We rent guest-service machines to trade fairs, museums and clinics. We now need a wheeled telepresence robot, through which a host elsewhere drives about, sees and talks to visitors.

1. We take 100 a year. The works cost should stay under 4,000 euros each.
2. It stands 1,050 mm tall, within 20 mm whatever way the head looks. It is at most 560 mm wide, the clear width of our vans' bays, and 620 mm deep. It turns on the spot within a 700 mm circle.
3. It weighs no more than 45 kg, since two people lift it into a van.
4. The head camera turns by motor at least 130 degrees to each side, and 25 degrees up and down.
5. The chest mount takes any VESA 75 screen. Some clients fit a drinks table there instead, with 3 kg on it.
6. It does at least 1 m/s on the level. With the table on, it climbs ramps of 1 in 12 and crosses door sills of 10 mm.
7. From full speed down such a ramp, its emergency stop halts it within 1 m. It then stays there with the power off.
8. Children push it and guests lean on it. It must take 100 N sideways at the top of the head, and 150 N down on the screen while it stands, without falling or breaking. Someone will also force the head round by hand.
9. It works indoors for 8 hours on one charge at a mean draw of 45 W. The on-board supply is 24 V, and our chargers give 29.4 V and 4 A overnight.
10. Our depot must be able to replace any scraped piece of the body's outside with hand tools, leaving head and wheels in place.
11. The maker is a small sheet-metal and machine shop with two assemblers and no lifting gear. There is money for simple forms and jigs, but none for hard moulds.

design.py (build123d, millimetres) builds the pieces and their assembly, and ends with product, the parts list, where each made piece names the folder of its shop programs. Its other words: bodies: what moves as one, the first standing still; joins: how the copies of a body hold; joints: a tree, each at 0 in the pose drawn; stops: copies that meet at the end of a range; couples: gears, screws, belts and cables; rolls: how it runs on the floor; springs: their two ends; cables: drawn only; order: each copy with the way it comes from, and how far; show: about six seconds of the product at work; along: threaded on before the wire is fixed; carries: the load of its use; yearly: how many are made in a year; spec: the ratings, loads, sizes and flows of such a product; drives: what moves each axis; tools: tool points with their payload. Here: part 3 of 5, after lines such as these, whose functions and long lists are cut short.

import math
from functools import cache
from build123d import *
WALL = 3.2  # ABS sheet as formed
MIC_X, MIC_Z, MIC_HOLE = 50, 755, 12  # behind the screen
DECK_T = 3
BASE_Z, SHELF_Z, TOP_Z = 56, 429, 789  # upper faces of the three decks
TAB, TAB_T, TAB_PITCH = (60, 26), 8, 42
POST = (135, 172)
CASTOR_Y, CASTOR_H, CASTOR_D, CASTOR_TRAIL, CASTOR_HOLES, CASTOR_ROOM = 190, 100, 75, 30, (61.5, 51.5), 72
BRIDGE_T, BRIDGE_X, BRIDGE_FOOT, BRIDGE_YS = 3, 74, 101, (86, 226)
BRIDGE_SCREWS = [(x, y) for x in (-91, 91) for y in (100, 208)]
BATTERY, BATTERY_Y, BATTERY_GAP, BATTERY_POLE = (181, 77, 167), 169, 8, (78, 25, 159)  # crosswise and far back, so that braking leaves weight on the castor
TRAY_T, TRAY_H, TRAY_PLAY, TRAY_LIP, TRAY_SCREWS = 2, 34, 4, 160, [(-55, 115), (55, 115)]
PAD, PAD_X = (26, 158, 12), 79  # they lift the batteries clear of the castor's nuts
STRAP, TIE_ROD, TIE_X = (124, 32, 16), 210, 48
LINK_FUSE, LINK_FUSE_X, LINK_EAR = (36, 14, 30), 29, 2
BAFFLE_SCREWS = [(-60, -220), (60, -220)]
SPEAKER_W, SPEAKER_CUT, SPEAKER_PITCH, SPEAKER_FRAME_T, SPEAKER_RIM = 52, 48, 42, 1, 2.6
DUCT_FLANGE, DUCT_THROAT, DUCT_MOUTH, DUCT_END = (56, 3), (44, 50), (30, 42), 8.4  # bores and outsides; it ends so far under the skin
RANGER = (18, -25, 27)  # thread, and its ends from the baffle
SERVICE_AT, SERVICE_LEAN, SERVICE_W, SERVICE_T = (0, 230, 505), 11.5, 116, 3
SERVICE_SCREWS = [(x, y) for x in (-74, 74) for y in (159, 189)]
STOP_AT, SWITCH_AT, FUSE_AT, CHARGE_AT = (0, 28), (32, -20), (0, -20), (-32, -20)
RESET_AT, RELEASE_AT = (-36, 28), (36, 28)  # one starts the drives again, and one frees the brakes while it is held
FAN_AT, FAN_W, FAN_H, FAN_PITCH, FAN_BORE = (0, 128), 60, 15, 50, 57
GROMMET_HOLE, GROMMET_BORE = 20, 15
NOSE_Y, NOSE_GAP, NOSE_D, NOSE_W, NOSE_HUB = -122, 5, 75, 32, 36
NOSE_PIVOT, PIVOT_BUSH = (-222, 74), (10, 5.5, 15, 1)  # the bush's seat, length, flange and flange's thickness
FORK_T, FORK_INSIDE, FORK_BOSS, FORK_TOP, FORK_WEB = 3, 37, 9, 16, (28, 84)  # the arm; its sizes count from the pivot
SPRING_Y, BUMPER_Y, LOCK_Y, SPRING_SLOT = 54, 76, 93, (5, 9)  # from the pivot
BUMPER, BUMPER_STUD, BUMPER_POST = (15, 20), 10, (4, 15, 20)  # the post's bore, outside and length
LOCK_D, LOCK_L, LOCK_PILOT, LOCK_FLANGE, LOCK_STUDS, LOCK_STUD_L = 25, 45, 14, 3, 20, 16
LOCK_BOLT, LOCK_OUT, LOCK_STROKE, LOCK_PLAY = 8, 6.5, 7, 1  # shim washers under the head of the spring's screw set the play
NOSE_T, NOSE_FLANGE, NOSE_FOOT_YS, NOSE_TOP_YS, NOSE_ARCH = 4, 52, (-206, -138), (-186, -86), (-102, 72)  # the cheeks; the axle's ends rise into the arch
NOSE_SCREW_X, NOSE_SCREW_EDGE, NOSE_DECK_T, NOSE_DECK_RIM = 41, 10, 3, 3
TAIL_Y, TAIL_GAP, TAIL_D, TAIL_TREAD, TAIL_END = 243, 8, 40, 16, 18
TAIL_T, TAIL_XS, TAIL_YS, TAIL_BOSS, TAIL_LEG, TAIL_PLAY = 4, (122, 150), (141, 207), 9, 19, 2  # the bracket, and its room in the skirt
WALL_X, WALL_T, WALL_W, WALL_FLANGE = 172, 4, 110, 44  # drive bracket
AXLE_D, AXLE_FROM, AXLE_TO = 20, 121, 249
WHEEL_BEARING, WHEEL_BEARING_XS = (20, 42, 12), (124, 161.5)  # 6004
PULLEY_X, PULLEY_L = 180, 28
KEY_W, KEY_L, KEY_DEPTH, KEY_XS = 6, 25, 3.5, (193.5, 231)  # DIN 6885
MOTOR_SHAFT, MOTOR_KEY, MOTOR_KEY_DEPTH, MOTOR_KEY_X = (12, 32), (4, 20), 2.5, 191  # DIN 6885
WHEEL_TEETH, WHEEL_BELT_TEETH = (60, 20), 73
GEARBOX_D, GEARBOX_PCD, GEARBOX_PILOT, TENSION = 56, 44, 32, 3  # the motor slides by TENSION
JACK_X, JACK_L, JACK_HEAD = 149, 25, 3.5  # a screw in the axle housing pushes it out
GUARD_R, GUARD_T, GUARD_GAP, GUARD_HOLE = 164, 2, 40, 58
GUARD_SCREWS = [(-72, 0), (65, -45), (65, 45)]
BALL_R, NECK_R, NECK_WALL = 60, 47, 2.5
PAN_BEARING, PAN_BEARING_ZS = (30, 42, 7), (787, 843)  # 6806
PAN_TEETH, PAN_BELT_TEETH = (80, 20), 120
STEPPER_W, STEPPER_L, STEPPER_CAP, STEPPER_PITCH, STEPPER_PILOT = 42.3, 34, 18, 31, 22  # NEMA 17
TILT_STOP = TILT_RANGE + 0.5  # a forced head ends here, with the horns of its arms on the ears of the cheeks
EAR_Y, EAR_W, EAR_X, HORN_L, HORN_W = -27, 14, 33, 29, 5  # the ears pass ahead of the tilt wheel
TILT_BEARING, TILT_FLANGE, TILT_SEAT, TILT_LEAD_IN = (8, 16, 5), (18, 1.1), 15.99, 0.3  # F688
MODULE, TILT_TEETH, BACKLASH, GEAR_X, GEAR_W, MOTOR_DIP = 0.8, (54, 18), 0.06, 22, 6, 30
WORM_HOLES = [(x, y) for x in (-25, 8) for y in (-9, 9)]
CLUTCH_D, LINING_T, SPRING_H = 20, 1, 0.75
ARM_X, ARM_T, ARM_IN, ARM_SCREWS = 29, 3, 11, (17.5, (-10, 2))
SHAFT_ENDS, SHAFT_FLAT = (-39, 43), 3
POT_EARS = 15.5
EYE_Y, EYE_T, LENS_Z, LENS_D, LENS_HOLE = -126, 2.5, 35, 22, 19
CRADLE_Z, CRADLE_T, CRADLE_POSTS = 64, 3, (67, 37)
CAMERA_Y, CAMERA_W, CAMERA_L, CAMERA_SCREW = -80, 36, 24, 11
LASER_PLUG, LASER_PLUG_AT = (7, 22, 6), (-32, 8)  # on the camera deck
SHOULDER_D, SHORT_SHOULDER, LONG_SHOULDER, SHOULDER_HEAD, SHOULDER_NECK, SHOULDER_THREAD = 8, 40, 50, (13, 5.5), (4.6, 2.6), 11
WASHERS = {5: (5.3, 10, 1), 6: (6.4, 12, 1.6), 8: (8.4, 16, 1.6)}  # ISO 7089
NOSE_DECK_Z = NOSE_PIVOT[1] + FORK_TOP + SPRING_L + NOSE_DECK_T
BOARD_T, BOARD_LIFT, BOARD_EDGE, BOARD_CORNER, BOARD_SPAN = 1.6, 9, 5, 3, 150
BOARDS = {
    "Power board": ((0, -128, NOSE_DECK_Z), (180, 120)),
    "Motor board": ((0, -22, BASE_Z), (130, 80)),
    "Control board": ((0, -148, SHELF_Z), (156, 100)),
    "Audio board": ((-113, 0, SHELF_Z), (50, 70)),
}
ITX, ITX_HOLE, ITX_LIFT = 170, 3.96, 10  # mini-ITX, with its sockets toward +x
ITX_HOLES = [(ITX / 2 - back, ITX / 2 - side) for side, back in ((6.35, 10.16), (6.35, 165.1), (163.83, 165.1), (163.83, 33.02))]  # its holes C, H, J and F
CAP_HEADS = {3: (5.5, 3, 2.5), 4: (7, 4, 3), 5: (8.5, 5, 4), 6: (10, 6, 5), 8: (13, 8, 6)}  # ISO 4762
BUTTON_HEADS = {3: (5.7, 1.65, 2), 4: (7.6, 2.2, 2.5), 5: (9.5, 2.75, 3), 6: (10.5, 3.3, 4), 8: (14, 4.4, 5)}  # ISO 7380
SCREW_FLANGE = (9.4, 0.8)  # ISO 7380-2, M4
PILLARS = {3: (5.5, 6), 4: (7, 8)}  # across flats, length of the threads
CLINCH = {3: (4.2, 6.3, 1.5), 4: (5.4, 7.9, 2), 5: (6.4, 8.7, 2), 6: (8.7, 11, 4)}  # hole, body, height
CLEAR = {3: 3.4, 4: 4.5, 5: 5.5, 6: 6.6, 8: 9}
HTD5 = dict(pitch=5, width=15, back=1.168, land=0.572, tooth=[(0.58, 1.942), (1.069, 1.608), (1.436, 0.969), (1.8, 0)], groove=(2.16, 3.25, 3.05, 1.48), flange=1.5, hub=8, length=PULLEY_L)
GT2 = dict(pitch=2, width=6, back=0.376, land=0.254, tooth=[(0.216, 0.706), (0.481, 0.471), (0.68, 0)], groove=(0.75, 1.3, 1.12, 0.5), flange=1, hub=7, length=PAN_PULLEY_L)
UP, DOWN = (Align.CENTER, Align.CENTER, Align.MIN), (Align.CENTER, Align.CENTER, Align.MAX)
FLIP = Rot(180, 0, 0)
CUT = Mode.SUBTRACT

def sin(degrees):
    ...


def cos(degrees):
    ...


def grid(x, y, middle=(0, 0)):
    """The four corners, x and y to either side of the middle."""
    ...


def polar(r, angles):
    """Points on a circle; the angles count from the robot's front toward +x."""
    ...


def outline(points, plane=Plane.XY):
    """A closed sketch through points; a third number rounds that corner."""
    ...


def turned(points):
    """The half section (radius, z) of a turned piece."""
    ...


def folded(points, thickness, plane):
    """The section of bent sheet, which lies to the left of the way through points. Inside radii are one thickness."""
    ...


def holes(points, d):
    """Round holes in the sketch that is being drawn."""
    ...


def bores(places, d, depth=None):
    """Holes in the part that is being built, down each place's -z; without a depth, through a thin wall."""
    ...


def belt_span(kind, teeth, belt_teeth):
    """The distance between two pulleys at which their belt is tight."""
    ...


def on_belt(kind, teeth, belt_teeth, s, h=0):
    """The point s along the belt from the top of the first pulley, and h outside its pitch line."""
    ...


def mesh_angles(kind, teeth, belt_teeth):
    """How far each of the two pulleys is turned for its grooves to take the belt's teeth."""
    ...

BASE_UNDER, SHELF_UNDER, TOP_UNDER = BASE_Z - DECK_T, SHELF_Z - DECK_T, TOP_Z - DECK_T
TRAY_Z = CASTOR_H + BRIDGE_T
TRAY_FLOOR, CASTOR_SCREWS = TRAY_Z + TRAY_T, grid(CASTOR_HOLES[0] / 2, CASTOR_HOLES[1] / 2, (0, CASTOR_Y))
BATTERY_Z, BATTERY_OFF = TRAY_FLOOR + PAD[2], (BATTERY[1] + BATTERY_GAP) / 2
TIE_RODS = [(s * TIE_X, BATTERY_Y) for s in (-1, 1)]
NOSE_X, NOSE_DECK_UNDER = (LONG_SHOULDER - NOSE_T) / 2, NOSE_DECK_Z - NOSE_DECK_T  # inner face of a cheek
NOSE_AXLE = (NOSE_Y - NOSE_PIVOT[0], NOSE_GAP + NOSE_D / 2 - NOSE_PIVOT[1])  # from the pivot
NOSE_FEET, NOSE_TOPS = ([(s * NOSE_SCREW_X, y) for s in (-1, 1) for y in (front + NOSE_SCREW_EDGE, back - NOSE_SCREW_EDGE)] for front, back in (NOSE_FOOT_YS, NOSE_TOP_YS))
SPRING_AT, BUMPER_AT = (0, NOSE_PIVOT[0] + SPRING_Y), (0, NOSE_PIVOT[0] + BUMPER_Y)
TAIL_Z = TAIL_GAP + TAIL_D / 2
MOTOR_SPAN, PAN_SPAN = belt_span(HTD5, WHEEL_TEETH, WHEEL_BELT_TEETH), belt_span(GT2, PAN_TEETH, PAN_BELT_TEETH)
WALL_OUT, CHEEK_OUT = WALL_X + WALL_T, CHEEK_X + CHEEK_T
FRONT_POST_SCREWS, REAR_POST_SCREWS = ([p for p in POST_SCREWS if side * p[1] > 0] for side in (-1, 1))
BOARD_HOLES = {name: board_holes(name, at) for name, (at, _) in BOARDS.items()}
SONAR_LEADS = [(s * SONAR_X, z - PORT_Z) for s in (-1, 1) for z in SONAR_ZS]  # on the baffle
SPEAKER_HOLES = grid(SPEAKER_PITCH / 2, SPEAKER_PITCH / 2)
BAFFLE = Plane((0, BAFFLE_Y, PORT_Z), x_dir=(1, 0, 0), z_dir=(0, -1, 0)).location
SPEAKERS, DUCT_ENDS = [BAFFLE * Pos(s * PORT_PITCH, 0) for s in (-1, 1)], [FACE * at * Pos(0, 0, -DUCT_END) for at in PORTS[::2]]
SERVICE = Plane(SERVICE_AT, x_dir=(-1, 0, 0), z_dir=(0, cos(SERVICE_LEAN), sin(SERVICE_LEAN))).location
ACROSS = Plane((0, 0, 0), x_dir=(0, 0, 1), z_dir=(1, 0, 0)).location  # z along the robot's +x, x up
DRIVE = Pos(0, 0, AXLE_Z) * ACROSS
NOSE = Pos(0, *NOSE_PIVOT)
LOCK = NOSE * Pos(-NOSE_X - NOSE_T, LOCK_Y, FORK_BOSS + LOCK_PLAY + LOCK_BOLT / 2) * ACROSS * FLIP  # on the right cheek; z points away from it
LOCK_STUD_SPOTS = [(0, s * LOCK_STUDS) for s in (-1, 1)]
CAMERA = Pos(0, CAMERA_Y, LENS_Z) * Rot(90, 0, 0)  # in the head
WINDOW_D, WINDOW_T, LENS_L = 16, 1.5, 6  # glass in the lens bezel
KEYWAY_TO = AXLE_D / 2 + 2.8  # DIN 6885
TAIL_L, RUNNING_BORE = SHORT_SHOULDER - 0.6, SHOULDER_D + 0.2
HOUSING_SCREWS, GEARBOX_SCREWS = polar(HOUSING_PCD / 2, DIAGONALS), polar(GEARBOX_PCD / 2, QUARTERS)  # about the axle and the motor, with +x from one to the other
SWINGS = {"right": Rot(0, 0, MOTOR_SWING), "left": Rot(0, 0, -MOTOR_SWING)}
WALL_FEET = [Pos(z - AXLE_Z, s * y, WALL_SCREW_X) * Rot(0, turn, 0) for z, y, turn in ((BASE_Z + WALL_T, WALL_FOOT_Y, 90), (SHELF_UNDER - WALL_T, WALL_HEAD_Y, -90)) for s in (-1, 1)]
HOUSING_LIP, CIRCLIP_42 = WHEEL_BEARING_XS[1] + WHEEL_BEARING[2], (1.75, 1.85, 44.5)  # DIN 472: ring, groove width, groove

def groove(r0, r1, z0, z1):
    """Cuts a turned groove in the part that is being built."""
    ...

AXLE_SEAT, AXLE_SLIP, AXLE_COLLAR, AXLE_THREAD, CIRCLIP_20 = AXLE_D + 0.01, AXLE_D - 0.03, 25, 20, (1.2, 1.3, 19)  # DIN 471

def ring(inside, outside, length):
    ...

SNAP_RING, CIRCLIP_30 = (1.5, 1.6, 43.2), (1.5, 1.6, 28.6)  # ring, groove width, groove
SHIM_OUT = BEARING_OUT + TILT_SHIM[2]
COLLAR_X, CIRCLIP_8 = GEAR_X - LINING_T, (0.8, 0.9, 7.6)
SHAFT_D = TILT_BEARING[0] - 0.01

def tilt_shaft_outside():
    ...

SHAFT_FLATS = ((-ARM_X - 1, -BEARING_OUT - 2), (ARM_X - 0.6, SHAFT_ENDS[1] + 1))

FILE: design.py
def make_tilt_shaft():
    with BuildPart() as shaft:  # M5 at one end, M8 at the other
        revolve(turned([(0, SHAFT_ENDS[0]), *tilt_shaft_outside(), (0, SHAFT_ENDS[1])]), Axis.Z)
        groove(CIRCLIP_8[2] / 2, SHAFT_D, -SHIM_OUT - CIRCLIP_8[1], -SHIM_OUT)
        for z0, z1 in SHAFT_FLATS:  # for the potentiometer and the drive arm
            with Locations((SHAFT_FLAT, 0, z0)):
                Box(SHAFT_D, 2 * SHAFT_D, z1 - z0, align=(Align.MIN, Align.CENTER, Align.MIN), mode=CUT)
    return shaft.part


def gear(teeth):
    """Involute teeth of 20 degrees, with one tooth on +x."""
    pitch = MODULE * teeth / 2
    base, tip, root = pitch * cos(20), pitch + MODULE, pitch - 1.25 * MODULE
    involute = lambda r: math.degrees(math.sqrt(max((r / base) ** 2 - 1, 0)) - math.acos(min(base / r, 1)))
    half = lambda r: math.degrees((math.pi * MODULE / 2 - BACKLASH) / (2 * pitch)) + involute(pitch) - involute(r)
    start = max(base, root)
    radii = [start + (tip - start) * k / 4 for k in range(5)]
    at = lambda r, a: (r * cos(a), r * sin(a))
    edges = []
    for middle in (360 * k / teeth for k in range(teeth)):
        for s in (-1, 1):
            edges.append(Edge.make_spline([Vector(at(r, middle + s * half(r))) for r in radii]))
            if start > root:
                edges.append(Edge.make_line(at(root, middle + s * half(start)), at(start, middle + s * half(start))))
        edges.append(Edge.make_three_point_arc(*[at(tip, middle + s * half(tip)) for s in (-1, 0, 1)]))
        edges.append(Edge.make_three_point_arc(*[at(root, middle + a) for a in (half(start), 180 / teeth, 360 / teeth - half(start))]))
    return Face(Wire(edges))


GEAR_BORE, PINION_BORE, PINION_HUB, PINION_HUB_L, PINION_SCREW = 8.03, 6.03, 12, 6, 3.3


def make_tilt_wheel():
    with BuildPart() as wheel:
        extrude(gear(TILT_TEETH[0]), GEAR_W, dir=(0, 0, 1))
        bores([(0, 0, GEAR_W)], GEAR_BORE, GEAR_W)
    return wheel.part


def make_tilt_pinion():
    with BuildPart() as pinion:
        extrude(gear(TILT_TEETH[1]), GEAR_W, dir=(0, 0, 1))
        Cylinder(PINION_HUB / 2, PINION_HUB_L, align=DOWN)
        Cylinder(PINION_BORE / 2, 4 * GEAR_W, mode=CUT)
        bores([Pos(PINION_HUB / 2, 0, PINION_SCREW - PINION_HUB_L) * ACROSS], 3, PINION_HUB / 2)  # tapped M3
    return pinion.part


def make_clutch_lining():
    return ring(8.3, CLUTCH_D, LINING_T)


def horn(side, along, back=0):
    """A point of an arm's upper (1) or lower (-1) horn: so far out along the face that meets the ear, and so far behind that face."""
    off = EAR_W / 2 + back
    return off * sin(TILT_STOP) - along * cos(TILT_STOP), side * (along * sin(TILT_STOP) + off * cos(TILT_STOP))


def cradle_arm(side):
    """In the head's frame. The cheek's ear stands between its two horns."""
    out = side * (ARM_X + ARM_T)
    way = [(out, -HORN_L), (out, CRADLE_Z), (side * ARM_IN, CRADLE_Z)]
    near, far = ARM_SCREWS[1][0] - 6, ARM_SCREWS[1][1] + 6
    horns = [(*horn(1, HORN_L), 1), (*horn(1, 18), 3), (*horn(-1, 18), 3), (*horn(-1, HORN_L), 1), (*horn(-1, HORN_L, HORN_W), 3)]
    shape = [(12, -12, 11), (12, 14, 20), (far, 40, 20), (far, CRADLE_Z), (near, CRADLE_Z), (near, 40, 20), *horns]
    with BuildPart() as arm:
        extrude(folded(way[::side], ARM_T, Plane.XZ), BALL_R, both=True)
        extrude(outline(shape, Plane.YZ), BALL_R, both=True, mode=Mode.INTERSECT)
        bores([(side * ARM_SCREWS[0], y, CRADLE_Z) for y in ARM_SCREWS[1]], CLINCH[3][0])
    return arm.part


def make_drive_arm():
    with BuildPart() as arm:
        add(cradle_arm(1))
        with BuildSketch(Plane.YZ.offset(ARM_X)):  # keyed on the shaft's flat
            Circle(4.1)
            split(bisect_by=Plane.XZ.offset(-SHAFT_FLAT - 0.1))
        extrude(amount=ARM_T, mode=CUT)
    return arm.part


def make_idle_arm():
    with BuildPart() as arm:
        add(cradle_arm(-1))
        bores([Pos(-ARM_X, 0, 0) * ACROSS], 5.2)
    return arm.part


DECK_SCREWS = [(s * ARM_SCREWS[0], y) for s in (-1, 1) for y in ARM_SCREWS[1]]


def make_camera_deck():
    x, y, tongue, bend = CRADLE_POSTS[0] + 6, CRADLE_POSTS[1] + 6, CAMERA_W / 2, CAMERA_Y + CRADLE_T
    plan = [(tongue, CAMERA_Y), (tongue, -y - 12, 5), (tongue + 12, -y, 5), (x, -y, 6), (x, y, 6)]
    with BuildPart() as deck:
        extrude(folded([(bend, LENS_Z - 10), (bend, CRADLE_Z), (y, CRADLE_Z)], CRADLE_T, Plane.YZ), x, both=True)
        extrude(outline(plan + [(-p[0], *p[1:]) for p in plan[::-1]]), 2 * CRADLE_Z, dir=(0, 0, 1), mode=Mode.INTERSECT)
        bores([(*p, CRADLE_Z) for p in DECK_SCREWS + grid(*CRADLE_POSTS)], CLEAR[3])
        bores([CAMERA * Pos(s * CAMERA_SCREW, 0) for s in (-1, 1)], CLEAR[3])
        with BuildSketch(Plane.XY.offset(CRADLE_Z)):  # the cables swing here
            RectangleRounded(18, 2 * y - 14, 6)
        extrude(amount=CRADLE_T, mode=CUT)
    return deck.part


# ---------------------------------------------------------------- bought parts


def socket(key, top, depth):
    """Sinks a hexagon socket in the part that is being built."""
    extrude(Plane.XY.offset(top) * Face(Wire.make_polygon(polar(key / 2 / cos(30), range(0, 360, 60)))), depth, dir=(0, 0, -1), mode=CUT)


def hexagon(flats, z, height):
    """Adds a hexagon to the part that is being built."""
    extrude(Plane.XY.offset(z) * Face(Wire.make_polygon(polar(flats / 2 / cos(30), range(30, 390, 60)))), height, dir=(0, 0, 1))


def shank(d, length):
    return [(d / 2, 0), (d / 2, 0.1 * d - length), (0.4 * d, -length), (0, -length)]


def make_cap_screw(d, length):
    head, height, key = CAP_HEADS[d]
    with BuildPart() as screw:
        revolve(turned([(0, height), (0.45 * head, height), (head / 2, 0.9 * height), (head / 2, 0), *shank(d, length)]), Axis.Z)
        socket(key, height, 0.55 * height)
    return screw.part


def make_button_screw(d, length):
    head, height, key = BUTTON_HEADS[d]
    with BuildPart() as screw:
        revolve(turned([(0, height), (0.42 * head, height, 0.6 * height), (head / 2, 0.15 * height), (head / 2, 0), *shank(d, length)]), Axis.Z)
        socket(key, height, 0.6 * height)
    return screw.part


def make_flange_screw(length):
    with BuildPart() as screw:
        add(make_button_screw(4, length))
        Cylinder(SCREW_FLANGE[0] / 2, SCREW_FLANGE[1], align=UP)
    return screw.part


def make_jack_screw():
    with BuildPart() as screw:
        revolve(turned([(0, 0), *shank(5, JACK_L)]), Axis.Z)
        hexagon(8, 0, JACK_HEAD)
    return screw.part


def make_shoulder_screw(length):
    """ISO 7379; the end of its shoulder lies on z = 0."""
    (head, height), (neck, neck_l), r = SHOULDER_HEAD, SHOULDER_NECK, SHOULDER_D / 2
    top = [(0, length + height), (head / 2 - 0.5, length + height), (head / 2, length + height - 0.5), (head / 2, length), (r, length), (r, 0.2), (r - 0.2, 0)]
    with BuildPart() as screw:
        revolve(turned([*top, (neck / 2, 0), (neck / 2, -neck_l), (3, -neck_l), *shank(6, SHOULDER_THREAD)[1:]]), Axis.Z)
        socket(4, length + height, 0.6 * height)
    return screw.part


def make_set_screw(d, length):
    with BuildPart() as screw:
        revolve(turned([(0, 0), *shank(d, length)]), Axis.Z)
        socket(d / 2, 0, 0.4 * length)
    return screw.part


def make_nut(d, flats, height):
    with BuildPart() as nut:
        hexagon(flats, 0, height)
        bores([(0, 0, height)], d, height)
    return nut.part


def make_lock_nut(d, flats, height, collar):
    """ISO 10511, with its nylon ring."""
    with BuildPart() as nut:
        hexagon(flats, 0, height)
        with Locations((0, 0, height)):
            Cone(0.47 * flats, 0.4 * flats, collar, align=UP)
        bores([(0, 0, height + collar)], d, height + collar)
    return nut.part


def make_clinch_nut(d):
    hole, body, height = CLINCH[d]
    with BuildPart() as nut:
        revolve(turned([(d / 2, height), (body / 2, height), (body / 2, 0), (hole / 2, 0), (hole / 2, -0.9), (d / 2, -0.9)]), Axis.Z)
    return nut.part


def make_insert(d):
    with BuildPart() as insert:
        revolve(turned([(d / 2, 0), (d / 2 + 0.5, 0), (d / 2 + 0.5, -INSERT_L), (d / 2, -INSERT_L)]), Axis.Z)
    return insert.part


STANDOFF_L, INSERT_L = DECK_T + BOARD_LIFT, 6


def make_pillar(length, d=4):
    """Hexagon standoff, male at its foot."""
    flats, thread = PILLARS[d]
    with BuildPart() as pillar:
        hexagon(flats, 0, length)
        Cylinder(d / 2, thread, align=DOWN)
        bores([(0, 0, length)], d, thread)
    return pillar.part


def make_pin(d, length):
    with BuildPart() as pin:
        Cylinder(d / 2, length, align=UP)
        chamfer(pin.edges().filter_by(GeomType.CIRCLE), 0.1 * d)
    return pin.part


def make_key(width, length):
    with BuildPart() as key:
        with BuildSketch():
            SlotOverall(length, width)
        extrude(amount=width)
    return key.part


def make_circlip(size, width, lug, gap):
    """DIN 471; with a negative width, DIN 472."""
    thick, _, groove_d = size
    r, way = groove_d / 2, math.copysign(1, width)
    edge = r + 0.8 * width
    with BuildPart() as clip:
        with BuildSketch():
            Circle(r + abs(lug))
            with Locations((0, 0.2 * width)):
                Circle(edge, mode=Mode.INTERSECT if way > 0 else CUT)
            with Locations((0, -r - way * lug / 2)):
                Rectangle(gap + 1.7 * lug, lug)
            Circle(r, mode=CUT if way > 0 else Mode.INTERSECT)
            Rectangle(gap, 4 * r, align=(Align.CENTER, Align.MAX), mode=CUT)
            holes([(s * (gap / 2 + 0.42 * lug), -r - way * 0.55 * lug) for s in (-1, 1)], 0.36 * lug)
        extrude(amount=thick)
    return clip.part


def make_snap_ring():
    with BuildPart() as clip:
        add(ring(SNAP_RING[2] - 4.6, SNAP_RING[2], SNAP_RING[0]))
        Box(6, SNAP_RING[2], 10, align=(Align.CENTER, Align.MAX, Align.CENTER), mode=CUT)
    return clip.part


def make_inner_ring(bore, outside, width):
    return ring(bore, bore + 0.32 * (outside - bore), width)


def make_outer_ring(bore, outside, width, flange=None):
    r, inside = outside / 2, bore / 2 + 0.16 * (outside - bore) + 0.3
    top = [(r, width - flange[1]), (flange[0] / 2, width - flange[1]), (flange[0] / 2, width)] if flange else [(r, width - 0.3), (r - 0.3, width)]
    with BuildPart() as race:
        revolve(turned([(inside, 0), (r - 0.3, 0), (r, 0.3), *top, (inside, width)]), Axis.Z)
    return race.part


def tilt_race(race, mode, play=0):
    """A ring of the tilt bearing."""
    bore, outside, width = TILT_BEARING
    with BuildPart() as part:
        add(race)
        with Locations((0, 0, width / 2)):
            Torus((bore + outside) / 4 - 0.6, 1.2 + play, mode=mode)
    return part.part


def make_tilt_inner():
    return tilt_race(make_inner_ring(*TILT_BEARING), Mode.ADD)


def make_tilt_outer():
    return tilt_race(make_outer_ring(*TILT_BEARING, TILT_FLANGE), CUT, 0.03)


def make_disc_spring():
    """DIN 2093 B 16, unloaded; the nut presses it down to SPRING_H."""
    with BuildPart() as spring:
        revolve(turned([(8, 0, 0.07), (8, 0.6, 0.07), (4.1, 1.05, 0.07), (4.1, 0.45, 0.07)]), Axis.Z)
    return spring.part


def make_tie_rod():
    return barrel((6, -TIE_ROD, 0))


def make_grommet(hole=GROMMET_HOLE, way=GROMMET_BORE):
    r, bore = hole / 2, way / 2
    with BuildPart() as grommet:
        revolve(turned([(bore, 2, 1), (r + 2.5, 2, 1), (r + 2.5, 0), (r, 0), (r, -DECK_T), (r + 1, -DECK_T), (r - 0.5, -DECK_T - 3), (bore, -DECK_T - 3)]), Axis.Z)
    return grommet.part


def make_belt(kind, teeth, belt_teeth):
    half = [(u, -kind["land"] - depth) for u, depth in kind["tooth"]]
    inside = [on_belt(kind, teeth, belt_teeth, (k + 0.5) * kind["pitch"] + u, h) for k in range(belt_teeth) for u, h in [(-u, h) for u, h in half[::-1]] + half]
    span, (r1, r2) = belt_span(kind, teeth, belt_teeth), (n * kind["pitch"] / (2 * math.pi) + kind["back"] for n in teeth)
    a = math.degrees(math.asin((r1 - r2) / span))
    top1, top2 = (r1 * sin(a), r1 * cos(a)), (span + r2 * sin(a), r2 * cos(a))
    with BuildPart() as belt:
        with BuildLine() as back:
            Line(top1, top2)
            ThreePointArc(top2, (span + r2, 0), (top2[0], -top2[1]))
            Line((top2[0], -top2[1]), (top1[0], -top1[1]))
            ThreePointArc((top1[0], -top1[1]), (-r1, 0), top1)
        extrude(Face(back.wire(), [Wire.make_polygon(inside)]), kind["width"], dir=(0, 0, 1))
    return belt.part


def belt_lift(kind):
    """From a pulley's hub to the edge of its belt."""
    return (kind["hub"] + kind["length"] - kind["width"]) / 2

PULLEYS = {  # tooth form, teeth, bore, hub, flange, set screw, and the radius at which the screw on +x bears; the large ones have no flanges, and slide into their belts
    "Wheel pulley": (HTD5, WHEEL_TEETH[0], AXLE_D, 50, None, 6, AXLE_D / 2 - KEY_DEPTH + KEY_W),
    "Motor pulley": (HTD5, WHEEL_TEETH[1], MOTOR_SHAFT[0], 26, 36, 4, MOTOR_SHAFT[0] / 2 - MOTOR_KEY_DEPTH + MOTOR_KEY[0]),
    "Pan pulley": (GT2, PAN_TEETH[0], PAN_BEARING[0], 44, None, 4, PAN_BEARING[0] / 2),
    "Stepper pulley": (GT2, PAN_TEETH[1], 5, 16, 16, 3, 2),
}
KEYWAYS = {"Wheel pulley": (KEYWAY_TO, KEY_W), "Motor pulley": (MOTOR_SHAFT[0] / 2 + 1.8, MOTOR_KEY[0])}  # DIN 6885: from the axis, and width


def make_pulley(name):
    kind, teeth, bore, hub, flange, screw, _ = PULLEYS[name]
    (depth, mouth, floor, round_r), r = kind["groove"], teeth * kind["pitch"] / (2 * math.pi) - kind["land"]
    gap = outline([(0.3, mouth / 2), (-depth, floor / 2, round_r), (-depth, -floor / 2, round_r), (0.3, -mouth / 2)])
    with BuildPart() as pulley:
        with BuildSketch(Plane.XY.offset(kind["hub"])):
            Circle(r)
            with PolarLocations(r, teeth):
                add(gap, mode=CUT)
        extrude(amount=kind["length"] - kind["hub"])
        if flange:
            with Locations((0, 0, kind["hub"]), (0, 0, kind["length"] - kind["flange"])):
                Cylinder(flange / 2, kind["flange"], align=UP)
        Cylinder(hub / 2, kind["hub"], align=UP)
        Cylinder(bore / 2, 3 * kind["length"], mode=CUT)
        if name in KEYWAYS:
            Box(*KEYWAYS[name], 3 * kind["length"], align=(Align.MIN, Align.CENTER, Align.CENTER), mode=CUT)
        bores([Pos(hub / 2, 0, kind["hub"] / 2) * ACROSS], screw, hub / 2)
    return pulley.part


def make_gearbox():
    """56 mm planetary gearbox; its face lies on z = 0."""
    with BuildPart() as box:
        Cylinder(GEARBOX_D / 2, 50, align=DOWN)
        chamfer(box.edges().filter_by(GeomType.CIRCLE), 0.4)
        Cylinder(GEARBOX_PILOT / 2, 4, align=UP)
        bores(GEARBOX_SCREWS, 5, 10)
        Cylinder(6.1, 20, mode=CUT)
    return box.part


def make_gearbox_shaft():
    (d, out), (width, length) = MOTOR_SHAFT, MOTOR_KEY
    with BuildPart() as shaft:
        revolve(turned([(0, -10), (d / 2, -10), (d / 2, out - 0.4), (d / 2 - 0.4, out), (0, out)]), Axis.Z)
        with BuildSketch(Plane.YZ.offset(d / 2 - MOTOR_KEY_DEPTH)):
            with Locations((0, MOTOR_KEY_X - WALL_X)):
                SlotOverall(length, width, rotation=90)
        extrude(amount=width, mode=CUT)
    return shaft.part


MOTOR_END, BRAKE_D, BRAKE_L, ENCODER_L = -142, 51, 14, 12
MOTOR_PLUGS = {"motor": (31, MOTOR_END + 10, 16, 12), "brake": (30, MOTOR_END - BRAKE_L / 2, 8, 6), "encoder": (26, MOTOR_END - BRAKE_L - ENCODER_L / 2, 15, 6)}  # radius, z, width, length


def make_wheel_motor():
    """Its sockets lie on -x, toward the axle."""
    with BuildPart() as motor:
        with Locations((0, 0, MOTOR_END)):
            Cylinder(26, 92, align=UP)
            Cylinder(BRAKE_D / 2, BRAKE_L, align=DOWN)  # brake: springs close it, and its coil opens it
            Cylinder(21, BRAKE_L + ENCODER_L, align=DOWN)  # encoder under its cap
        for r, z, width, length in MOTOR_PLUGS.values():
            with Locations((4 - r, 0, z)):
                Box(8, width, length)
    return motor.part


def flatted_shaft(d, back, out, flat, flat_l):
    with BuildPart() as shaft:
        revolve(turned([(0, -back), (d / 2, -back), (d / 2, out - 0.4), (d / 2 - 0.4, out), (0, out)]), Axis.Z)
        with Locations((flat - d / 2, 0, out - flat_l)):
            Box(d, d, flat_l, align=(Align.MIN, Align.CENTER, Align.MIN), mode=CUT)
    return shaft.part


def make_stepper():
    with BuildPart() as motor:
        Box(STEPPER_W, STEPPER_W, STEPPER_L, align=DOWN)
        chamfer(motor.edges().filter_by(Axis.Z), 4.5)
        Cylinder(STEPPER_PILOT / 2, 2, align=UP)
        with Locations((0, 0, -STEPPER_L)):  # encoder under its cap
            Cylinder(STEPPER_W / 2 - 2, STEPPER_CAP, align=DOWN)
        with Locations((STEPPER_W / 2, 0, 5 - STEPPER_L), (STEPPER_W / 2, 0, -STEPPER_L - STEPPER_CAP / 2)):  # sockets
            Box(10, 16, 8)
        bores(grid(STEPPER_PITCH / 2, STEPPER_PITCH / 2), 3, 4.5)
        Cylinder(2.55, 40, mode=CUT)
    return motor.part


WORM_BACK, WORM_MID = -62.5, -12.5  # the motor's end and its axis


def make_worm_gearbox():
    with BuildPart() as box:
        with BuildSketch():
            with Locations((-8.5, 0)):
                RectangleRounded(46, 32, 3)
        extrude(amount=2 * WORM_MID)
        Cylinder(5, 0.8, align=UP)
        Cylinder(3.05, 60, mode=CUT)
        bores(WORM_HOLES, 3, 5)
    return box.part


def make_worm_motor():
    with BuildPart() as motor:
        with Locations(Pos(WORM_BACK, 0, WORM_MID) * ACROSS):
            Cylinder(12.2, 31, align=UP)
            Cylinder(2.4, 2.4, align=DOWN)
        with Locations((WORM_BACK - 3, -8, WORM_MID)):  # socket
            Box(6, 7, 7.5)
    return motor.part


def make_pot_case():
    with BuildPart() as case:
        Cylinder(11, 10, align=UP)
        with BuildSketch():
            SlotCenterToCenter(2 * POT_EARS, 8)
            holes([(-POT_EARS, 0), (POT_EARS, 0)], CLEAR[3])
        extrude(amount=2.5)
        with Locations((0, 13.5, 6.5)):  # socket
            Box(8, 8, 5)
        Cylinder(9.5, 3, align=UP, mode=CUT)
        Cylinder(6.05, 30, mode=CUT)
    return case.part


def make_pot_rotor():
    with BuildPart() as rotor:
        with BuildSketch(Plane.XY.offset(3.2)):
            Circle(6)
            holes([(0, 0)], TILT_BEARING[0])
            with Locations((SHAFT_FLAT, 0)):
                Rectangle(1.5, 6, align=(Align.MIN, Align.CENTER))
        extrude(amount=6.8)
    return rotor.part


CASTOR_AXLE = Pos(-CASTOR_TRAIL, 0, CASTOR_D / 2 - CASTOR_H) * Rot(90, 0, 0)


def make_castor_plate():
    with BuildPart() as plate:
        with BuildSketch():
            RectangleRounded(77, 67, 6)
            holes(grid(CASTOR_HOLES[0] / 2, CASTOR_HOLES[1] / 2), 8.2)
        extrude(amount=-2.5)
        revolve(turned([(0, -2.5), (23, -2.5), (23, -6.9), (5, -6.9), (5, -14.1), (7.4, -14.1), (5, -16.5), (0, -16.5)]), Axis.Z)  # upper race and king pin
    return plate.part


def make_castor_fork():
    top, axle = -11.5, CASTOR_D / 2 - CASTOR_H
    with BuildPart() as fork:
        extrude(folded([(18.5, -CASTOR_H), (18.5, top), (-18.5, top), (-18.5, -CASTOR_H)], 2.5, Plane.YZ), CASTOR_D, both=True)
        extrude(turned([(25, top), (-25, top), (-CASTOR_TRAIL - 12, axle - 10, 8), (-CASTOR_TRAIL + 6, axle - 10, 8), (25, top - 9)]), CASTOR_D, both=True, mode=Mode.INTERSECT)
        with Locations((0, 0, top)):
            Cone(25, 23, 4.5, align=UP)
        Cylinder(5.1, 40, mode=CUT)
        with Locations(CASTOR_AXLE):
            Cylinder(4, 48)
    return fork.part


def make_castor_wheel():
    r = CASTOR_D / 2
    half = [(4.1, 15.8), (9, 15.8), (9, 5), (25, 5), (25, 12.5), (r, 12.5, 4)]
    with BuildPart() as wheel:
        revolve(turned(half + [(p[0], -p[1], *p[2:]) for p in half[::-1]]), Axis.Z)
    return wheel.part


def make_nose_wheel():
    r, bore = NOSE_D / 2, RUNNING_BORE / 2
    half = [(bore, NOSE_HUB / 2), (10, NOSE_HUB / 2), (10, 3), (r - 11, 3), (r - 11, NOSE_W / 2), (r, NOSE_W / 2, 8)]
    with BuildPart() as wheel:
        revolve(turned(half + [(p[0], -p[1], *p[2:]) for p in half[::-1]]), Axis.Z)
    return wheel.part


def make_pivot_bush():
    """Its flange stands on z = 0."""
    (seat, length, flange, thick), bore = PIVOT_BUSH, SHOULDER_D / 2 + 0.03
    with BuildPart() as bush:
        revolve(turned([(bore, thick), (flange / 2, thick), (flange / 2, 0), (seat / 2, 0), (seat / 2, thick + 0.8 - length), (seat / 2 - 0.5, thick - length), (bore, thick - length)]), Axis.Z)
    return bush.part


def make_bumper():
    return barrel((BUMPER[0], 0, BUMPER[1]), (4, -BUMPER_STUD, 0))


def make_lock_case():
    """Its flange lies on z = 0."""
    with BuildPart() as case:
        add(barrel((LOCK_PILOT, 1 - NOSE_T, 0), (LOCK_D, 0, LOCK_L)))
        with BuildSketch():
            SlotCenterToCenter(2 * LOCK_STUDS, 12, rotation=90)
            holes(LOCK_STUD_SPOTS, CLEAR[4])
        extrude(amount=LOCK_FLANGE)
        with Locations((0, 0, LOCK_L)):  # socket
            Box(6, 8, 6, align=UP)
        Cylinder(LOCK_BOLT / 2 + 0.03, LOCK_L + 2 * LOCK_STROKE + 1, mode=CUT)
    return case.part


def make_lock_bolt():
    """A spring holds it out, and the coil draws it in."""
    r, tip = LOCK_BOLT / 2, -NOSE_T - LOCK_OUT
    with BuildPart() as bolt:
        revolve(turned([(0, tip), (r - 1, tip), (r, tip + 1.5), (r, LOCK_L / 2), (0, LOCK_L / 2)]), Axis.Z)
    return bolt.part


def make_battery():
    x, y, z = BATTERY_POLE
    with BuildPart() as case:
        Box(*BATTERY, align=UP)
        fillet(case.edges().filter_by(Axis.Z), 3)
        with Locations((x + 4, -y - 4, z - 4), (x + 4, y + 4, z - 4)):
            Box(32, 30, 20, align=UP, mode=CUT)
        with Locations((x, -y, z), (x, y, z)):  # terminals
            Cylinder(6, 4, align=DOWN)
    return case.part


PORT_BLOCK = (ITX / 2 - 15, 0, BOARD_T + 26)  # middle of the top of the computer's sockets


def make_computer():
    with BuildPart() as computer:
        with BuildSketch():
            RectangleRounded(ITX, ITX, 2)
            holes(ITX_HOLES, ITX_HOLE)
        extrude(amount=BOARD_T)
        for x, y, size in ((-55, 0, (30, 70, 6)), (0, -60, (70, 30, 5)), (-20, 64, (60, 22, 6))):  # memory, disk, wireless card
            with Locations((x, y, BOARD_T)):
                Box(*size, align=UP)
    return computer.part


def make_computer_sockets():
    with BuildPart() as sockets:
        with Locations(PORT_BLOCK):
            Box(24, 130, PORT_BLOCK[2] - BOARD_T, align=DOWN)
    return sockets.part


def make_computer_sink():
    with BuildPart() as sink:
        with Locations((0, 0, BOARD_T)):
            Box(60, 70, 24, align=UP)
        with Locations((0, 0, BOARD_T + 5)):
            with GridLocations(6.4, 0, 9, 1):
                Box(4, 80, 24, align=UP, mode=CUT)
    return sink.part


def make_fan_frame():
    """It stands on z = 0 and blows upward."""
    with BuildPart() as frame:
        with BuildSketch():
            RectangleRounded(FAN_W, FAN_W, 4)
            holes([(0, 0)], FAN_BORE)
            holes(grid(FAN_PITCH / 2, FAN_PITCH / 2), 4.3)
        extrude(amount=FAN_H)
        with BuildSketch(Plane.XY.offset(FAN_H)):
            Circle(14.5)
            with PolarLocations(21, 3):
                Rectangle(16, 3)
        extrude(amount=-2.4)
    return frame.part


def make_fan_rotor():
    with BuildPart() as rotor:
        with Locations((0, 0, 1)):
            Cylinder(14.5, FAN_H - 3.4, align=UP)
        with Locations((0, 0, 6.5)):
            with PolarLocations(20, 7):
                Box(13, 13, 1, rotation=(38, 0, 0))
    return rotor.part


def make_speaker_frame():
    with BuildPart() as frame:
        with BuildSketch():
            RectangleRounded(SPEAKER_W, SPEAKER_W, 5)
            holes(SPEAKER_HOLES, CLEAR[3])
        extrude(amount=SPEAKER_FRAME_T)
        revolve(turned([(0, 0), (23.5, 0), (23.5, -5), (18, -18), (20, -18), (20, -32), (0, -32)]), Axis.Z)  # basket and magnet
        revolve(turned([(0, 1), (22.5, 1), (22.5, -4), (16, -17), (0, -17)]), Axis.Z, mode=CUT)
        with Locations((0, -20, -13)):  # terminals
            Box(14, 6, 2)
    return frame.part


def make_speaker_cone():
    with BuildPart() as cone:
        revolve(turned([(0, -5), (7, -9), (22, 1), (24, 1), (24, SPEAKER_RIM), (21, SPEAKER_RIM), (7, -8), (0, -4)]), Axis.Z)
    return cone.part


def barrel(*steps):
    """A round unit from (diameter, z from, z to) steps."""
    with BuildPart() as unit:
        for d, z0, z1 in steps:
            with Locations((0, 0, z0)):
                Cylinder(d / 2, z1 - z0, align=UP)
    return unit.part


def make_stop_head():
    with BuildPart() as head:
        revolve(turned([(0, 11), (10, 11), (10, 20), (20, 22), (20, 39, 8), (0, 39)]), Axis.Z)
    return head.part


def make_stop_contacts():
    with BuildPart() as contacts:
        with Locations((0, 0, -15)):
            Box(30, 38, 32, align=DOWN)
    return contacts.part


def make_main_switch():
    with BuildPart() as switch:
        add(barrel((26, 0, 2.2), (23, -17, 0)))
        with Locations(Pos(0, 0, 2.2) * Rot(10, 0, 0)):  # rocker
            Cylinder(9.6, 5)
        with Locations((0, -3.5, -17), (0, 3.5, -17)):
            Box(6.3, 0.8, 8, align=DOWN)
        for s in (-1, 1):  # wings that snap behind the panel
            extrude(turned([(s * 11, -SERVICE_T), (s * 12, -SERVICE_T), (s * 11, -SERVICE_T - 8)]), 2, both=True)
    return switch.part


def make_charge_socket():
    """Its contacts are sleeves, since the battery lies on them."""
    with BuildPart() as shell:
        add(barrel((19, -SERVICE_T - 2.5, -SERVICE_T), (16, -14, 9.5)))
        bores([(*p, 9.5) for p in polar(3.8, (0, 120, 240))], 2.2, 9)
    return shell.part


def make_console_button():
    return barrel((9, 1.5, 1.8), (14, 0, 1.5), (12, -12, 0), (10, -20, -12))


def make_laser_plug():
    with BuildPart() as pair:
        Box(*LASER_PLUG, align=UP)
    return pair.part


def make_camera():
    with BuildPart() as camera:
        Box(CAMERA_W, CAMERA_W, CAMERA_L, align=UP)
        fillet(camera.edges().filter_by(Axis.Z), 4)
        add(barrel((18, CAMERA_L, CAMERA_L + 14)))
        with Locations((CAMERA_W / 2, 0, CAMERA_L / 2)):  # USB socket
            Box(6, 11, 7)
        bores([Pos(s * CAMERA_SCREW, 0) * FLIP for s in (-1, 1)], 3, 6)
    return camera.part


def make_ring_button():
    with BuildPart() as button:
        revolve(turned([(0, 9), (8, 9, 2), (8, 4), (11, 4, 1.5), (11, 0), (8, 0), (8, -18), (6, -18), (6, -26), (0, -26)]), Axis.Z)
    return button.part


def make_stop_body():
    return barrel((29.5, 0, 11), (22, -15, 0))


def make_fuse_holder():
    return barrel((19, 0, 12), (15, -14, 0), (12, -38, -14))


def make_ranger():
    return barrel(RANGER)


def make_home_switch():
    return barrel((8, 0, 30))


def make_transducer():
    with BuildPart() as can:
        add(barrel((10, -7, 0)))
        with Locations((0, 0, -7)):  # the lead's plug, on its two pins
            Box(7, 3, 9, align=DOWN)
    return can.part


def make_link_fuse():
    """Its ear lies on z = 0."""
    with BuildPart() as holder:
        with BuildSketch():
            with Locations((LINK_FUSE_X / 2, 0)):
                SlotCenterToCenter(LINK_FUSE_X, LINK_FUSE[1])
            holes([(0, 0)], CLEAR[6])
        extrude(amount=LINK_EAR)
        with Locations((LINK_FUSE_X, 0)):
            Box(*LINK_FUSE, align=UP)
    return holder.part


def make_microphone():
    return barrel((9.7, -4.5, 0))


def make_microphone_sleeve():
    """Its neck and its bore are 0.3 tight, and a lip holds it in the panel."""
    neck, bore = MIC_HOLE / 2 + 0.15, 4.7
    with BuildPart() as sleeve:
        revolve(turned([(3.5, 0.8), (neck - 0.3, 0.8), (neck + 0.6, 0), (neck, 0), (neck, -WALL - 0.1), (7.5, -WALL - 0.1), (7.5, -6), (bore, -6), (bore, -1), (3.5, -1)]), Axis.Z)
    return sleeve.part


def make_led_ring():
    return ring(25, 40, 3.2)


def make_laser():
    return barrel((4, -8, 0))


def make_window():
    return barrel((WINDOW_D, 0, WINDOW_T))


def make_aerial():
    with BuildPart() as aerial:
        add(barrel((9, 0, 45), (6.35, -9, 0)))
        fillet(aerial.edges().sort_by(Axis.Z)[-1], 3)
    return aerial.part


# ---------------------------------------------------------------- where each copy stands, and the order of assembly

PLACES, JOINS, STANDARD = {}, [], {}
BODIES = {"frame": []}
HERE = Location()
SKY, GROUND = (0, 0, 1), (0, 0, -1)


def put(piece, *places, body="frame", join=None):
    """Places copies of a piece and returns their names. join is (kind, what each copy is joined to)."""
    known = PLACES.setdefault(piece, [])
    names = [f"{piece}-{len(known) + k + 1}" for k in range(len(places))]
    known.extend(places)
    BODIES.setdefault(body, []).extend(names)
    if join:
        kind, others = join
        JOINS.extend([name, others[k % len(others)], kind] for k, name in enumerate(names))
    return names


def standard(piece, size, places, **words):
    STANDARD[piece] = {"bought": size}
    return put(piece, *places, **words)


def buttons(d, length, places, body="frame"):
    return standard(f"Button screw M{d}x{length}", f"ISO7380 M{d}x{length}", places, body=body)


def caps(d, length, places, body="frame"):
    return standard(f"Cap screw M{d}x{length}", f"ISO4762 M{d}x{length}", places, body=body)


def flanged(length, places, body="frame"):
    return put(f"Flange screw M4x{length}", *places, body=body)


def set_screw(d, length, axis, height, tip, body):
    """It lies on +x of the axis, and its tip bears at that radius."""
    return standard(f"Set screw M{d}x{length}", f"ISO4026 M{d}x{length}", [axis * Pos(tip + length, 0, height) * ACROSS], body=body)


def clinched(d, places, sheet, body="frame"):
    return standard(f"Clinch nut M{d}", f"CLINCH M{d}", places, body=body, join=("press", sheet))


def inserts(d, places, plastic, body="frame"):
    return standard(f"Insert M{d}", f"INSERT M{d}x{INSERT_L}", places, body=body, join=("press", plastic))  # knurled, and melted in


def standoffs(points, z, sheet):
    return standard("Standoff", f"STANDOFF M3x{STANDOFF_L}", above(points, z), join=("press", sheet))


def above(points, z, frame=HERE):
    return [frame * Pos(*p, z) for p in points]


def below(points, z, frame=HERE):
    return [frame * Pos(*p, z) * FLIP for p in points]


def place_of(copy):
    piece, number = copy.rsplit("-", 1)
    return PLACES[piece][int(number) - 1]


def way(frame, x=0, y=0, z=1):
    """A direction of that frame, in the robot's."""
    return [round(v, 5) for v in (frame * Pos(x, y, z)).position - frame.position]


def first(copies):
    return [{"put": copies}]


def come(copies, direction, travel):
    return [{"put": copies, "from": list(direction), "travel": travel}]


def axial(copies, travel):
    """Steps for copies that come from their own +z; with a negative travel, from their -z."""
    sets = {}
    for copy in copies:
        sets.setdefault(tuple(way(place_of(copy), z=math.copysign(1, travel))), []).append(copy)
    return [step for direction, same in sets.items() for step in come(same, direction, abs(travel))]


def group(name, steps, direction, travel):
    return [{"group": name, "steps": steps}, *come(["@" + name], direction, travel)]


def belted(belt):
    return [{"put": belt, "in_place": "wound"}]  # it is endless, and is hung over the small pulley's flange before the large pulley slides in


def fit_pulley(name, at, body, travel, screw_l=6):
    kind, *_, screw, tip = PULLEYS[name]
    return axial(put(name, at, body=body), travel) + axial(set_screw(screw, screw_l, at, kind["hub"] / 2, tip, body), screw_l + 4)


def upright(name, tube, foot, head):
    """A tube with a tab welded on each end."""
    tabs = put("End tab", foot, head, join=("weld", tube))
    return group(name, first(tabs[:1]) + come(tube, SKY, 20) + come(tabs[1:], SKY, 20), SKY, 30)


def mount_board(name):
    (x, y, deck), _ = BOARDS[name]
    laminate = put(name, Pos(x, y, deck + BOARD_LIFT))
    return come(laminate, SKY, 40) + axial(buttons(3, 6, above(BOARD_HOLES[name], deck + BOARD_LIFT + BOARD_T)), 15)


def on_rods(z):
    return above(TIE_RODS, z)


def shouldered(length, at, body="frame"):
    return put(f"Shoulder screw 8x{length}", at, body=body)


def axle_screw(length, seat, sheet, body="frame"):
    """A shoulder screw that seats on a sheet of that thickness, and the nut behind it."""
    screw, nut = shouldered(length, seat, body), standard("Lock nut M6", "ISO7040 M6", [seat * Pos(0, 0, -sheet) * FLIP], body=body)
    return axial(screw, length + 15) + axial(nut, 15)


def nose_unit():
    """It is built up from its deck, and lowered through the base's window."""
    deck, mine = put("Nose deck", HERE), dict(body="nose arm")
    steps = first(deck) + axial(standoffs(BOARD_HOLES["Power board"], NOSE_DECK_UNDER, deck), -15)
    steps += axial(put("Bumper post", *below([BUMPER_AT], NOSE_DECK_UNDER)), 15) + axial(buttons(4, 10, above([BUMPER_AT], NOSE_DECK_Z)), 15)
    steps += axial(put("Bumper", *below([BUMPER_AT], NOSE_DECK_UNDER - BUMPER_POST[2])), 15)
    for name, screws in (("Right nose cheek", slice(2)), ("Left nose cheek", slice(2, 4))):
        cheek = put(name, HERE)
        unit = first(cheek) + axial(clinched(5, above(NOSE_FEET[screws], BASE_Z + NOSE_T) + below(NOSE_TOPS[screws], NOSE_DECK_UNDER - NOSE_T), cheek), 10)
        if name == "Right nose cheek":
            unit += axial(standard("Lock stud", f"STUD M4x{LOCK_STUD_L}", above(LOCK_STUD_SPOTS, -NOSE_T, LOCK), join=("press", cheek)), -20)
        steps += group(name.lower(), unit, GROUND, 20)
    steps += axial(buttons(5, 10, above(NOSE_TOPS, NOSE_DECK_Z)), 15)

    arm, axle = put("Nose arm", NOSE, **mine), NOSE * Pos(0, *NOSE_AXLE) * ACROSS
    bushes = put("Pivot bush", *[NOSE * Rot(0, 90 * s, 0) * Pos(0, 0, FORK_INSIDE / 2 + FORK_T) for s in (-1, 1)], join=("press", arm), **mine)
    unit = first(arm) + axial(bushes, 10) + come(put("Nose wheel", axle, body="nose wheel"), (0, 1, 0), 60) + axle_screw(SHORT_SHOULDER, axle * Pos(0, 0, -FORK_INSIDE / 2), FORK_T, "nose arm")
    seat, web = Pos(*SPRING_AT, NOSE_DECK_UNDER) * FLIP, NOSE * Pos(0, SPRING_Y, FORK_TOP)
    steps += axial(standard("Washer M6", "ISO7089 M6", [seat]), 10) + come(put("Nose spring", web), GROUND, 20) + group("nose arm", unit, GROUND, 60)
    steps += axle_screw(LONG_SHOULDER, NOSE * ACROSS * Pos(0, 0, -NOSE_X), NOSE_T)
    steps += axial(standard("Washer M8", "ISO7089 M8", [web * Pos(0, 0, -FORK_T) * FLIP]), 50) + axle_screw(LONG_SHOULDER, seat * Pos(0, 0, WASHERS[6][2]), WASHERS[6][2] + NOSE_DECK_T)
    steps += axial(put("Lock case", LOCK) + put("Lock bolt", LOCK, body="nose lock"), 20) + axial(standard("Lock nut M4", "ISO10511 M4", above(LOCK_STUD_SPOTS, LOCK_FLANGE, LOCK)), 15)
    return group("nose unit", steps, SKY, 70) + axial(buttons(5, 10, below(NOSE_FEET, BASE_UNDER)), 15)


TAILS = {side: Pos(0, TAIL_Y, TAIL_Z) * Rot(0, 90 * s, 0) * Pos(0, 0, TAIL_XS[0] + TAIL_T) for side, s in (("right", -1), ("left", 1))}  # where each roller's screw seats


def tail_unit(side):
    seat = TAILS[side]
    steps = first(put(f"{side.title()} tail bracket", HERE)) + axial(put("Tail roller", seat * Pos(0, 0, SHORT_SHOULDER / 2), body=f"{side} roller"), 20)
    return group(f"{side} tail", steps + axle_screw(SHORT_SHOULDER, seat, TAIL_T), GROUND, 30)


def lower_deck():
    base = put("Base plate", HERE)
    steps = first(base) + axial(standoffs(BOARD_HOLES["Motor board"], BASE_UNDER, base), -15) + nose_unit()

    bridge, swivel = put("Castor bridge", HERE), Pos(0, CASTOR_Y, CASTOR_H) * Rot(0, 0, -90)
    castor = put("Castor plate", Pos(0, CASTOR_Y, CASTOR_H)) + put("Castor fork", swivel, body="castor fork") + put("Castor wheel", swivel * CASTOR_AXLE, body="castor wheel")
    nuts = clinched(5, above(BRIDGE_SCREWS, BASE_Z + BRIDGE_T) + below(TRAY_SCREWS, CASTOR_H), bridge) + clinched(6, below(TIE_RODS, CASTOR_H), bridge)
    tray = put("Battery tray", Pos(0, BATTERY_Y, TRAY_Z))
    unit = first(bridge) + axial(nuts, 10) + axial(tray, 20) + axial(buttons(5, 10, above(TRAY_SCREWS, TRAY_FLOOR)), 45) + come(castor, GROUND, 50)
    unit += axial(buttons(8, 16, below(CASTOR_SCREWS, CASTOR_H - 2.5)), 16) + axial(standard("Nut M8", "ISO4032 M8", above(CASTOR_SCREWS, TRAY_FLOOR)), 40)
    ends = [Pos(0, BATTERY_Y, TRAY_FLOOR) * Rot(0, 0, turn) for turn in (0, 180)]
    pads = put("Battery pad", *[end * Pos(PAD_X, 0) for end in ends], join=("glue", tray))
    unit += axial(pads, 40) + axial(put("Battery buffer", *[end * Pos(0, 0, PAD[2]) for end in ends], join=("glue", pads)), 30)
    steps += group("castor", unit, SKY, 70)
    steps += axial(buttons(5, 10, below(BRIDGE_SCREWS, BASE_UNDER)), 15)

    for k, (x, y) in enumerate(grid(*POST), 1):
        steps += upright(f"post {k}", put("Post", Pos(x, y, BASE_Z + TAB_T)), Pos(x, y, BASE_Z), Pos(x, y, SHELF_UNDER - TAB_T))
    steps += axial(buttons(5, 10, below(FRONT_POST_SCREWS, BASE_UNDER)), 15) + tail_unit("right") + tail_unit("left")
    steps += axial(buttons(5, 16, below(REAR_POST_SCREWS, BASE_UNDER - TAIL_T)), 20)

    baffle = put("Baffle", HERE)
    unit = first(baffle) + axial(clinched(5, above(BAFFLE_SCREWS, BASE_Z + DECK_T), baffle), 10) + axial(put("Grommet", *above(SONAR_LEADS, 0, BAFFLE)), 15)
    for side, at, end in zip(("Right", "Left"), SPEAKERS, DUCT_ENDS):
        box, duct = put("Speaker box", at * Pos(0, 0, -DECK_T)), put(f"{side} duct", at)
        unit += axial(put("Speaker frame", at) + put("Speaker cone", at), 40)
        unit += group(f"{side} box".lower(), first(box) + axial(inserts(3, above(SPEAKER_HOLES, -DECK_T, at), box), 10), way(at, z=-1), 40) + axial(duct, 10)
        unit += axial(buttons(3, 12, above(SPEAKER_HOLES, SPEAKER_FRAME_T + DUCT_FLANGE[1], at)), 30) + axial(put("Duct seal", end, join=("glue", duct)), 10)
    unit += axial(put("Ranger", BAFFLE), 40)
    unit += axial(put("Panel nut M18", BAFFLE, BAFFLE * Pos(0, 0, -DECK_T) * FLIP), 45)
    steps += group("baffle", unit, (0, -1, 0), 60) + axial(buttons(5, 10, below(BAFFLE_SCREWS, BASE_UNDER)), 15)
    return steps + mount_board("Power board") + mount_board("Motor board")


SIDES = {"right": Rot(0, 0, 180) * DRIVE, "left": DRIVE}
WHEEL_TURN, MOTOR_TURN = mesh_angles(HTD5, WHEEL_TEETH, WHEEL_BELT_TEETH)
PAN_TURN, STEPPER_TURN = mesh_angles(GT2, PAN_TEETH, PAN_BELT_TEETH)


def drive_frame(side):
    """z runs out along the axle, and x from the axle to the motor."""
    return SIDES[side] * SWINGS[side]


def wheel_drive(side):
    frame, line, wheel, rotor = SIDES[side], drive_frame(side), f"{side} wheel", f"{side} motor"
    hub, face = line * Rot(0, 0, WHEEL_TURN), line * Pos(MOTOR_SPAN, 0, WALL_X)
    outward, inward, spun = way(frame), way(frame, z=-1), face * Rot(0, 0, MOTOR_TURN)

    axle = put("Axle", hub, body=wheel)
    shaft = first(axle)
    for z, direction in zip(WHEEL_BEARING_XS, (inward, outward)):
        rings = put("Wheel bearing inner", frame * Pos(0, 0, z), body=wheel, join=("press", axle)) + put("Wheel bearing outer", frame * Pos(0, 0, z))
        shaft += come(rings, direction, 95)
    shaft += come(put("Circlip 20", hub * Pos(0, 0, WHEEL_BEARING_XS[0] - CIRCLIP_20[0]), body=wheel), inward, 10)
    cartridge = first(put("Axle housing", line)) + group(f"{side} axle", shaft, inward, 140)
    cartridge += come(put("Circlip 42", frame * Pos(0, 0, WHEEL_BEARING_XS[0] - CIRCLIP_42[0])), inward, 15)
    cartridge += axial(standard("Jack screw", f"ISO4017 M5x{JACK_L}", [line * Pos(MOTOR_SPAN - GEARBOX_D / 2 - JACK_HEAD, 0, JACK_X) * ACROSS]), 15)

    bracket = put("Drive bracket", frame)
    steps = first(bracket) + axial(clinched(6, [frame * foot for foot in WALL_FEET], bracket), 10)
    steps += group(f"{side} bearings", cartridge, inward, 90) + axial(caps(5, 12, above(HOUSING_SCREWS, WALL_OUT, line)), 20)
    steps += come(put("Gearbox", face) + put("Wheel motor", face) + put("Gearbox shaft", spun, body=rotor), inward, 40)
    steps += axial(standard("Washer M5", "ISO7089 M5", above(GEARBOX_SCREWS, WALL_T, face)), 10) + axial(caps(5, 12, above(GEARBOX_SCREWS, WALL_T + 1, face)), 20)
    steps += axial(put("Axle spacer", hub * Pos(0, 0, HOUSING_LIP), body=wheel), 85)
    steps += axial(put("Key", *[hub * Pos(AXLE_D / 2 - KEY_DEPTH, 0, z) * ACROSS for z in KEY_XS], body=wheel), 10)
    steps += axial(put("Motor key", spun * Pos(MOTOR_SHAFT[0] / 2 - MOTOR_KEY_DEPTH, 0, MOTOR_KEY_X - WALL_X) * ACROSS, body=rotor), 10)
    steps += fit_pulley("Motor pulley", spun * Pos(0, 0, PULLEY_X - WALL_X), rotor, 75) + belted(put("Wheel belt", line * Pos(0, 0, PULLEY_X + belt_lift(HTD5))))
    steps += fit_pulley("Wheel pulley", hub * Pos(0, 0, PULLEY_X), wheel, 75, 12)
    steps += axial(put("Guard pillar", *above(GUARD_SCREWS, WALL_OUT, frame)), 20) + axial(put("Belt guard", frame * Pos(0, 0, WALL_OUT + GUARD_GAP)), 40)
    steps += axial(buttons(4, 8, above(GUARD_SCREWS, WALL_OUT + GUARD_GAP + GUARD_T, frame)), 15)
    return group(f"{side} drive", steps, SKY, 30) + axial(buttons(6, 12, [frame * foot * Pos(0, 0, -WALL_T - DECK_T) * FLIP for foot in WALL_FEET[:2]]), 20)


BATTERY_TOP = BATTERY_Z + BATTERY[2]
LINK = Pos(TIE_X, BATTERY_Y, BATTERY_TOP + TRAY_T + 5.2) * Rot(0, 0, 180)  # on a nut of the strap


def batteries():
    """They go in and come out at the back, between the posts; the rods stand between them."""
    front, rear = ([{"put": put("Battery", Pos(0, BATTERY_Y + s * BATTERY_OFF, BATTERY_Z)), "path": [[0, 0, TRAY_H - PAD[2]], [0, 200, 0]]}] for s in (-1, 1))
    steps = front + axial(standard("Tie rod", f"ROD M6x{TIE_ROD}", on_rods(CASTOR_H - 5 + TIE_ROD)), 45) + rear + axial(put("Battery strap", Pos(0, BATTERY_Y, BATTERY_TOP)), 30)
    steps += axial(standard("Nut M6", "ISO4032 M6", on_rods(BATTERY_TOP + TRAY_T)), 25) + axial(put("Link fuse", LINK), 20)
    return steps + axial(standard("Lock nut M6", "ISO7040 M6", [LINK * Pos(0, 0, LINK_EAR)]), 20)


def service_panel():
    plate, at = put("Service plate", HERE), lambda spot, z=0: SERVICE * Pos(*spot, z)
    steps = first(plate) + axial(clinched(4, above(SERVICE_SCREWS, SHELF_Z + SERVICE_T), plate), 10)
    steps += axial(put("Stop body", at(STOP_AT)) + put("Stop head", at(STOP_AT)), 25) + axial(put("Stop nut", at(STOP_AT, -SERVICE_T) * FLIP), 20) + axial(put("Stop contacts", at(STOP_AT)), -10)
    steps += axial(put("Main switch", at(SWITCH_AT), join=("snap", plate)) + put("Fuse holder", at(FUSE_AT)), 45) + axial(put("Fuse holder nut", at(FUSE_AT, -SERVICE_T) * FLIP), 45)
    steps += axial(put("Charge socket", at(CHARGE_AT)), -20) + axial(put("Charge socket nut", at(CHARGE_AT)), 15)
    steps += axial(put("Console button", at(RESET_AT), at(RELEASE_AT)), 25) + axial(put("Console button nut", *[at(spot, -SERVICE_T) * FLIP for spot in (RESET_AT, RELEASE_AT)]), 25)
    return group("service panel", steps, SKY, 20) + axial(buttons(4, 10, below(SERVICE_SCREWS, SHELF_UNDER)), 15)


COMPUTER = Pos(0, 0, SHELF_Z + ITX_LIFT)
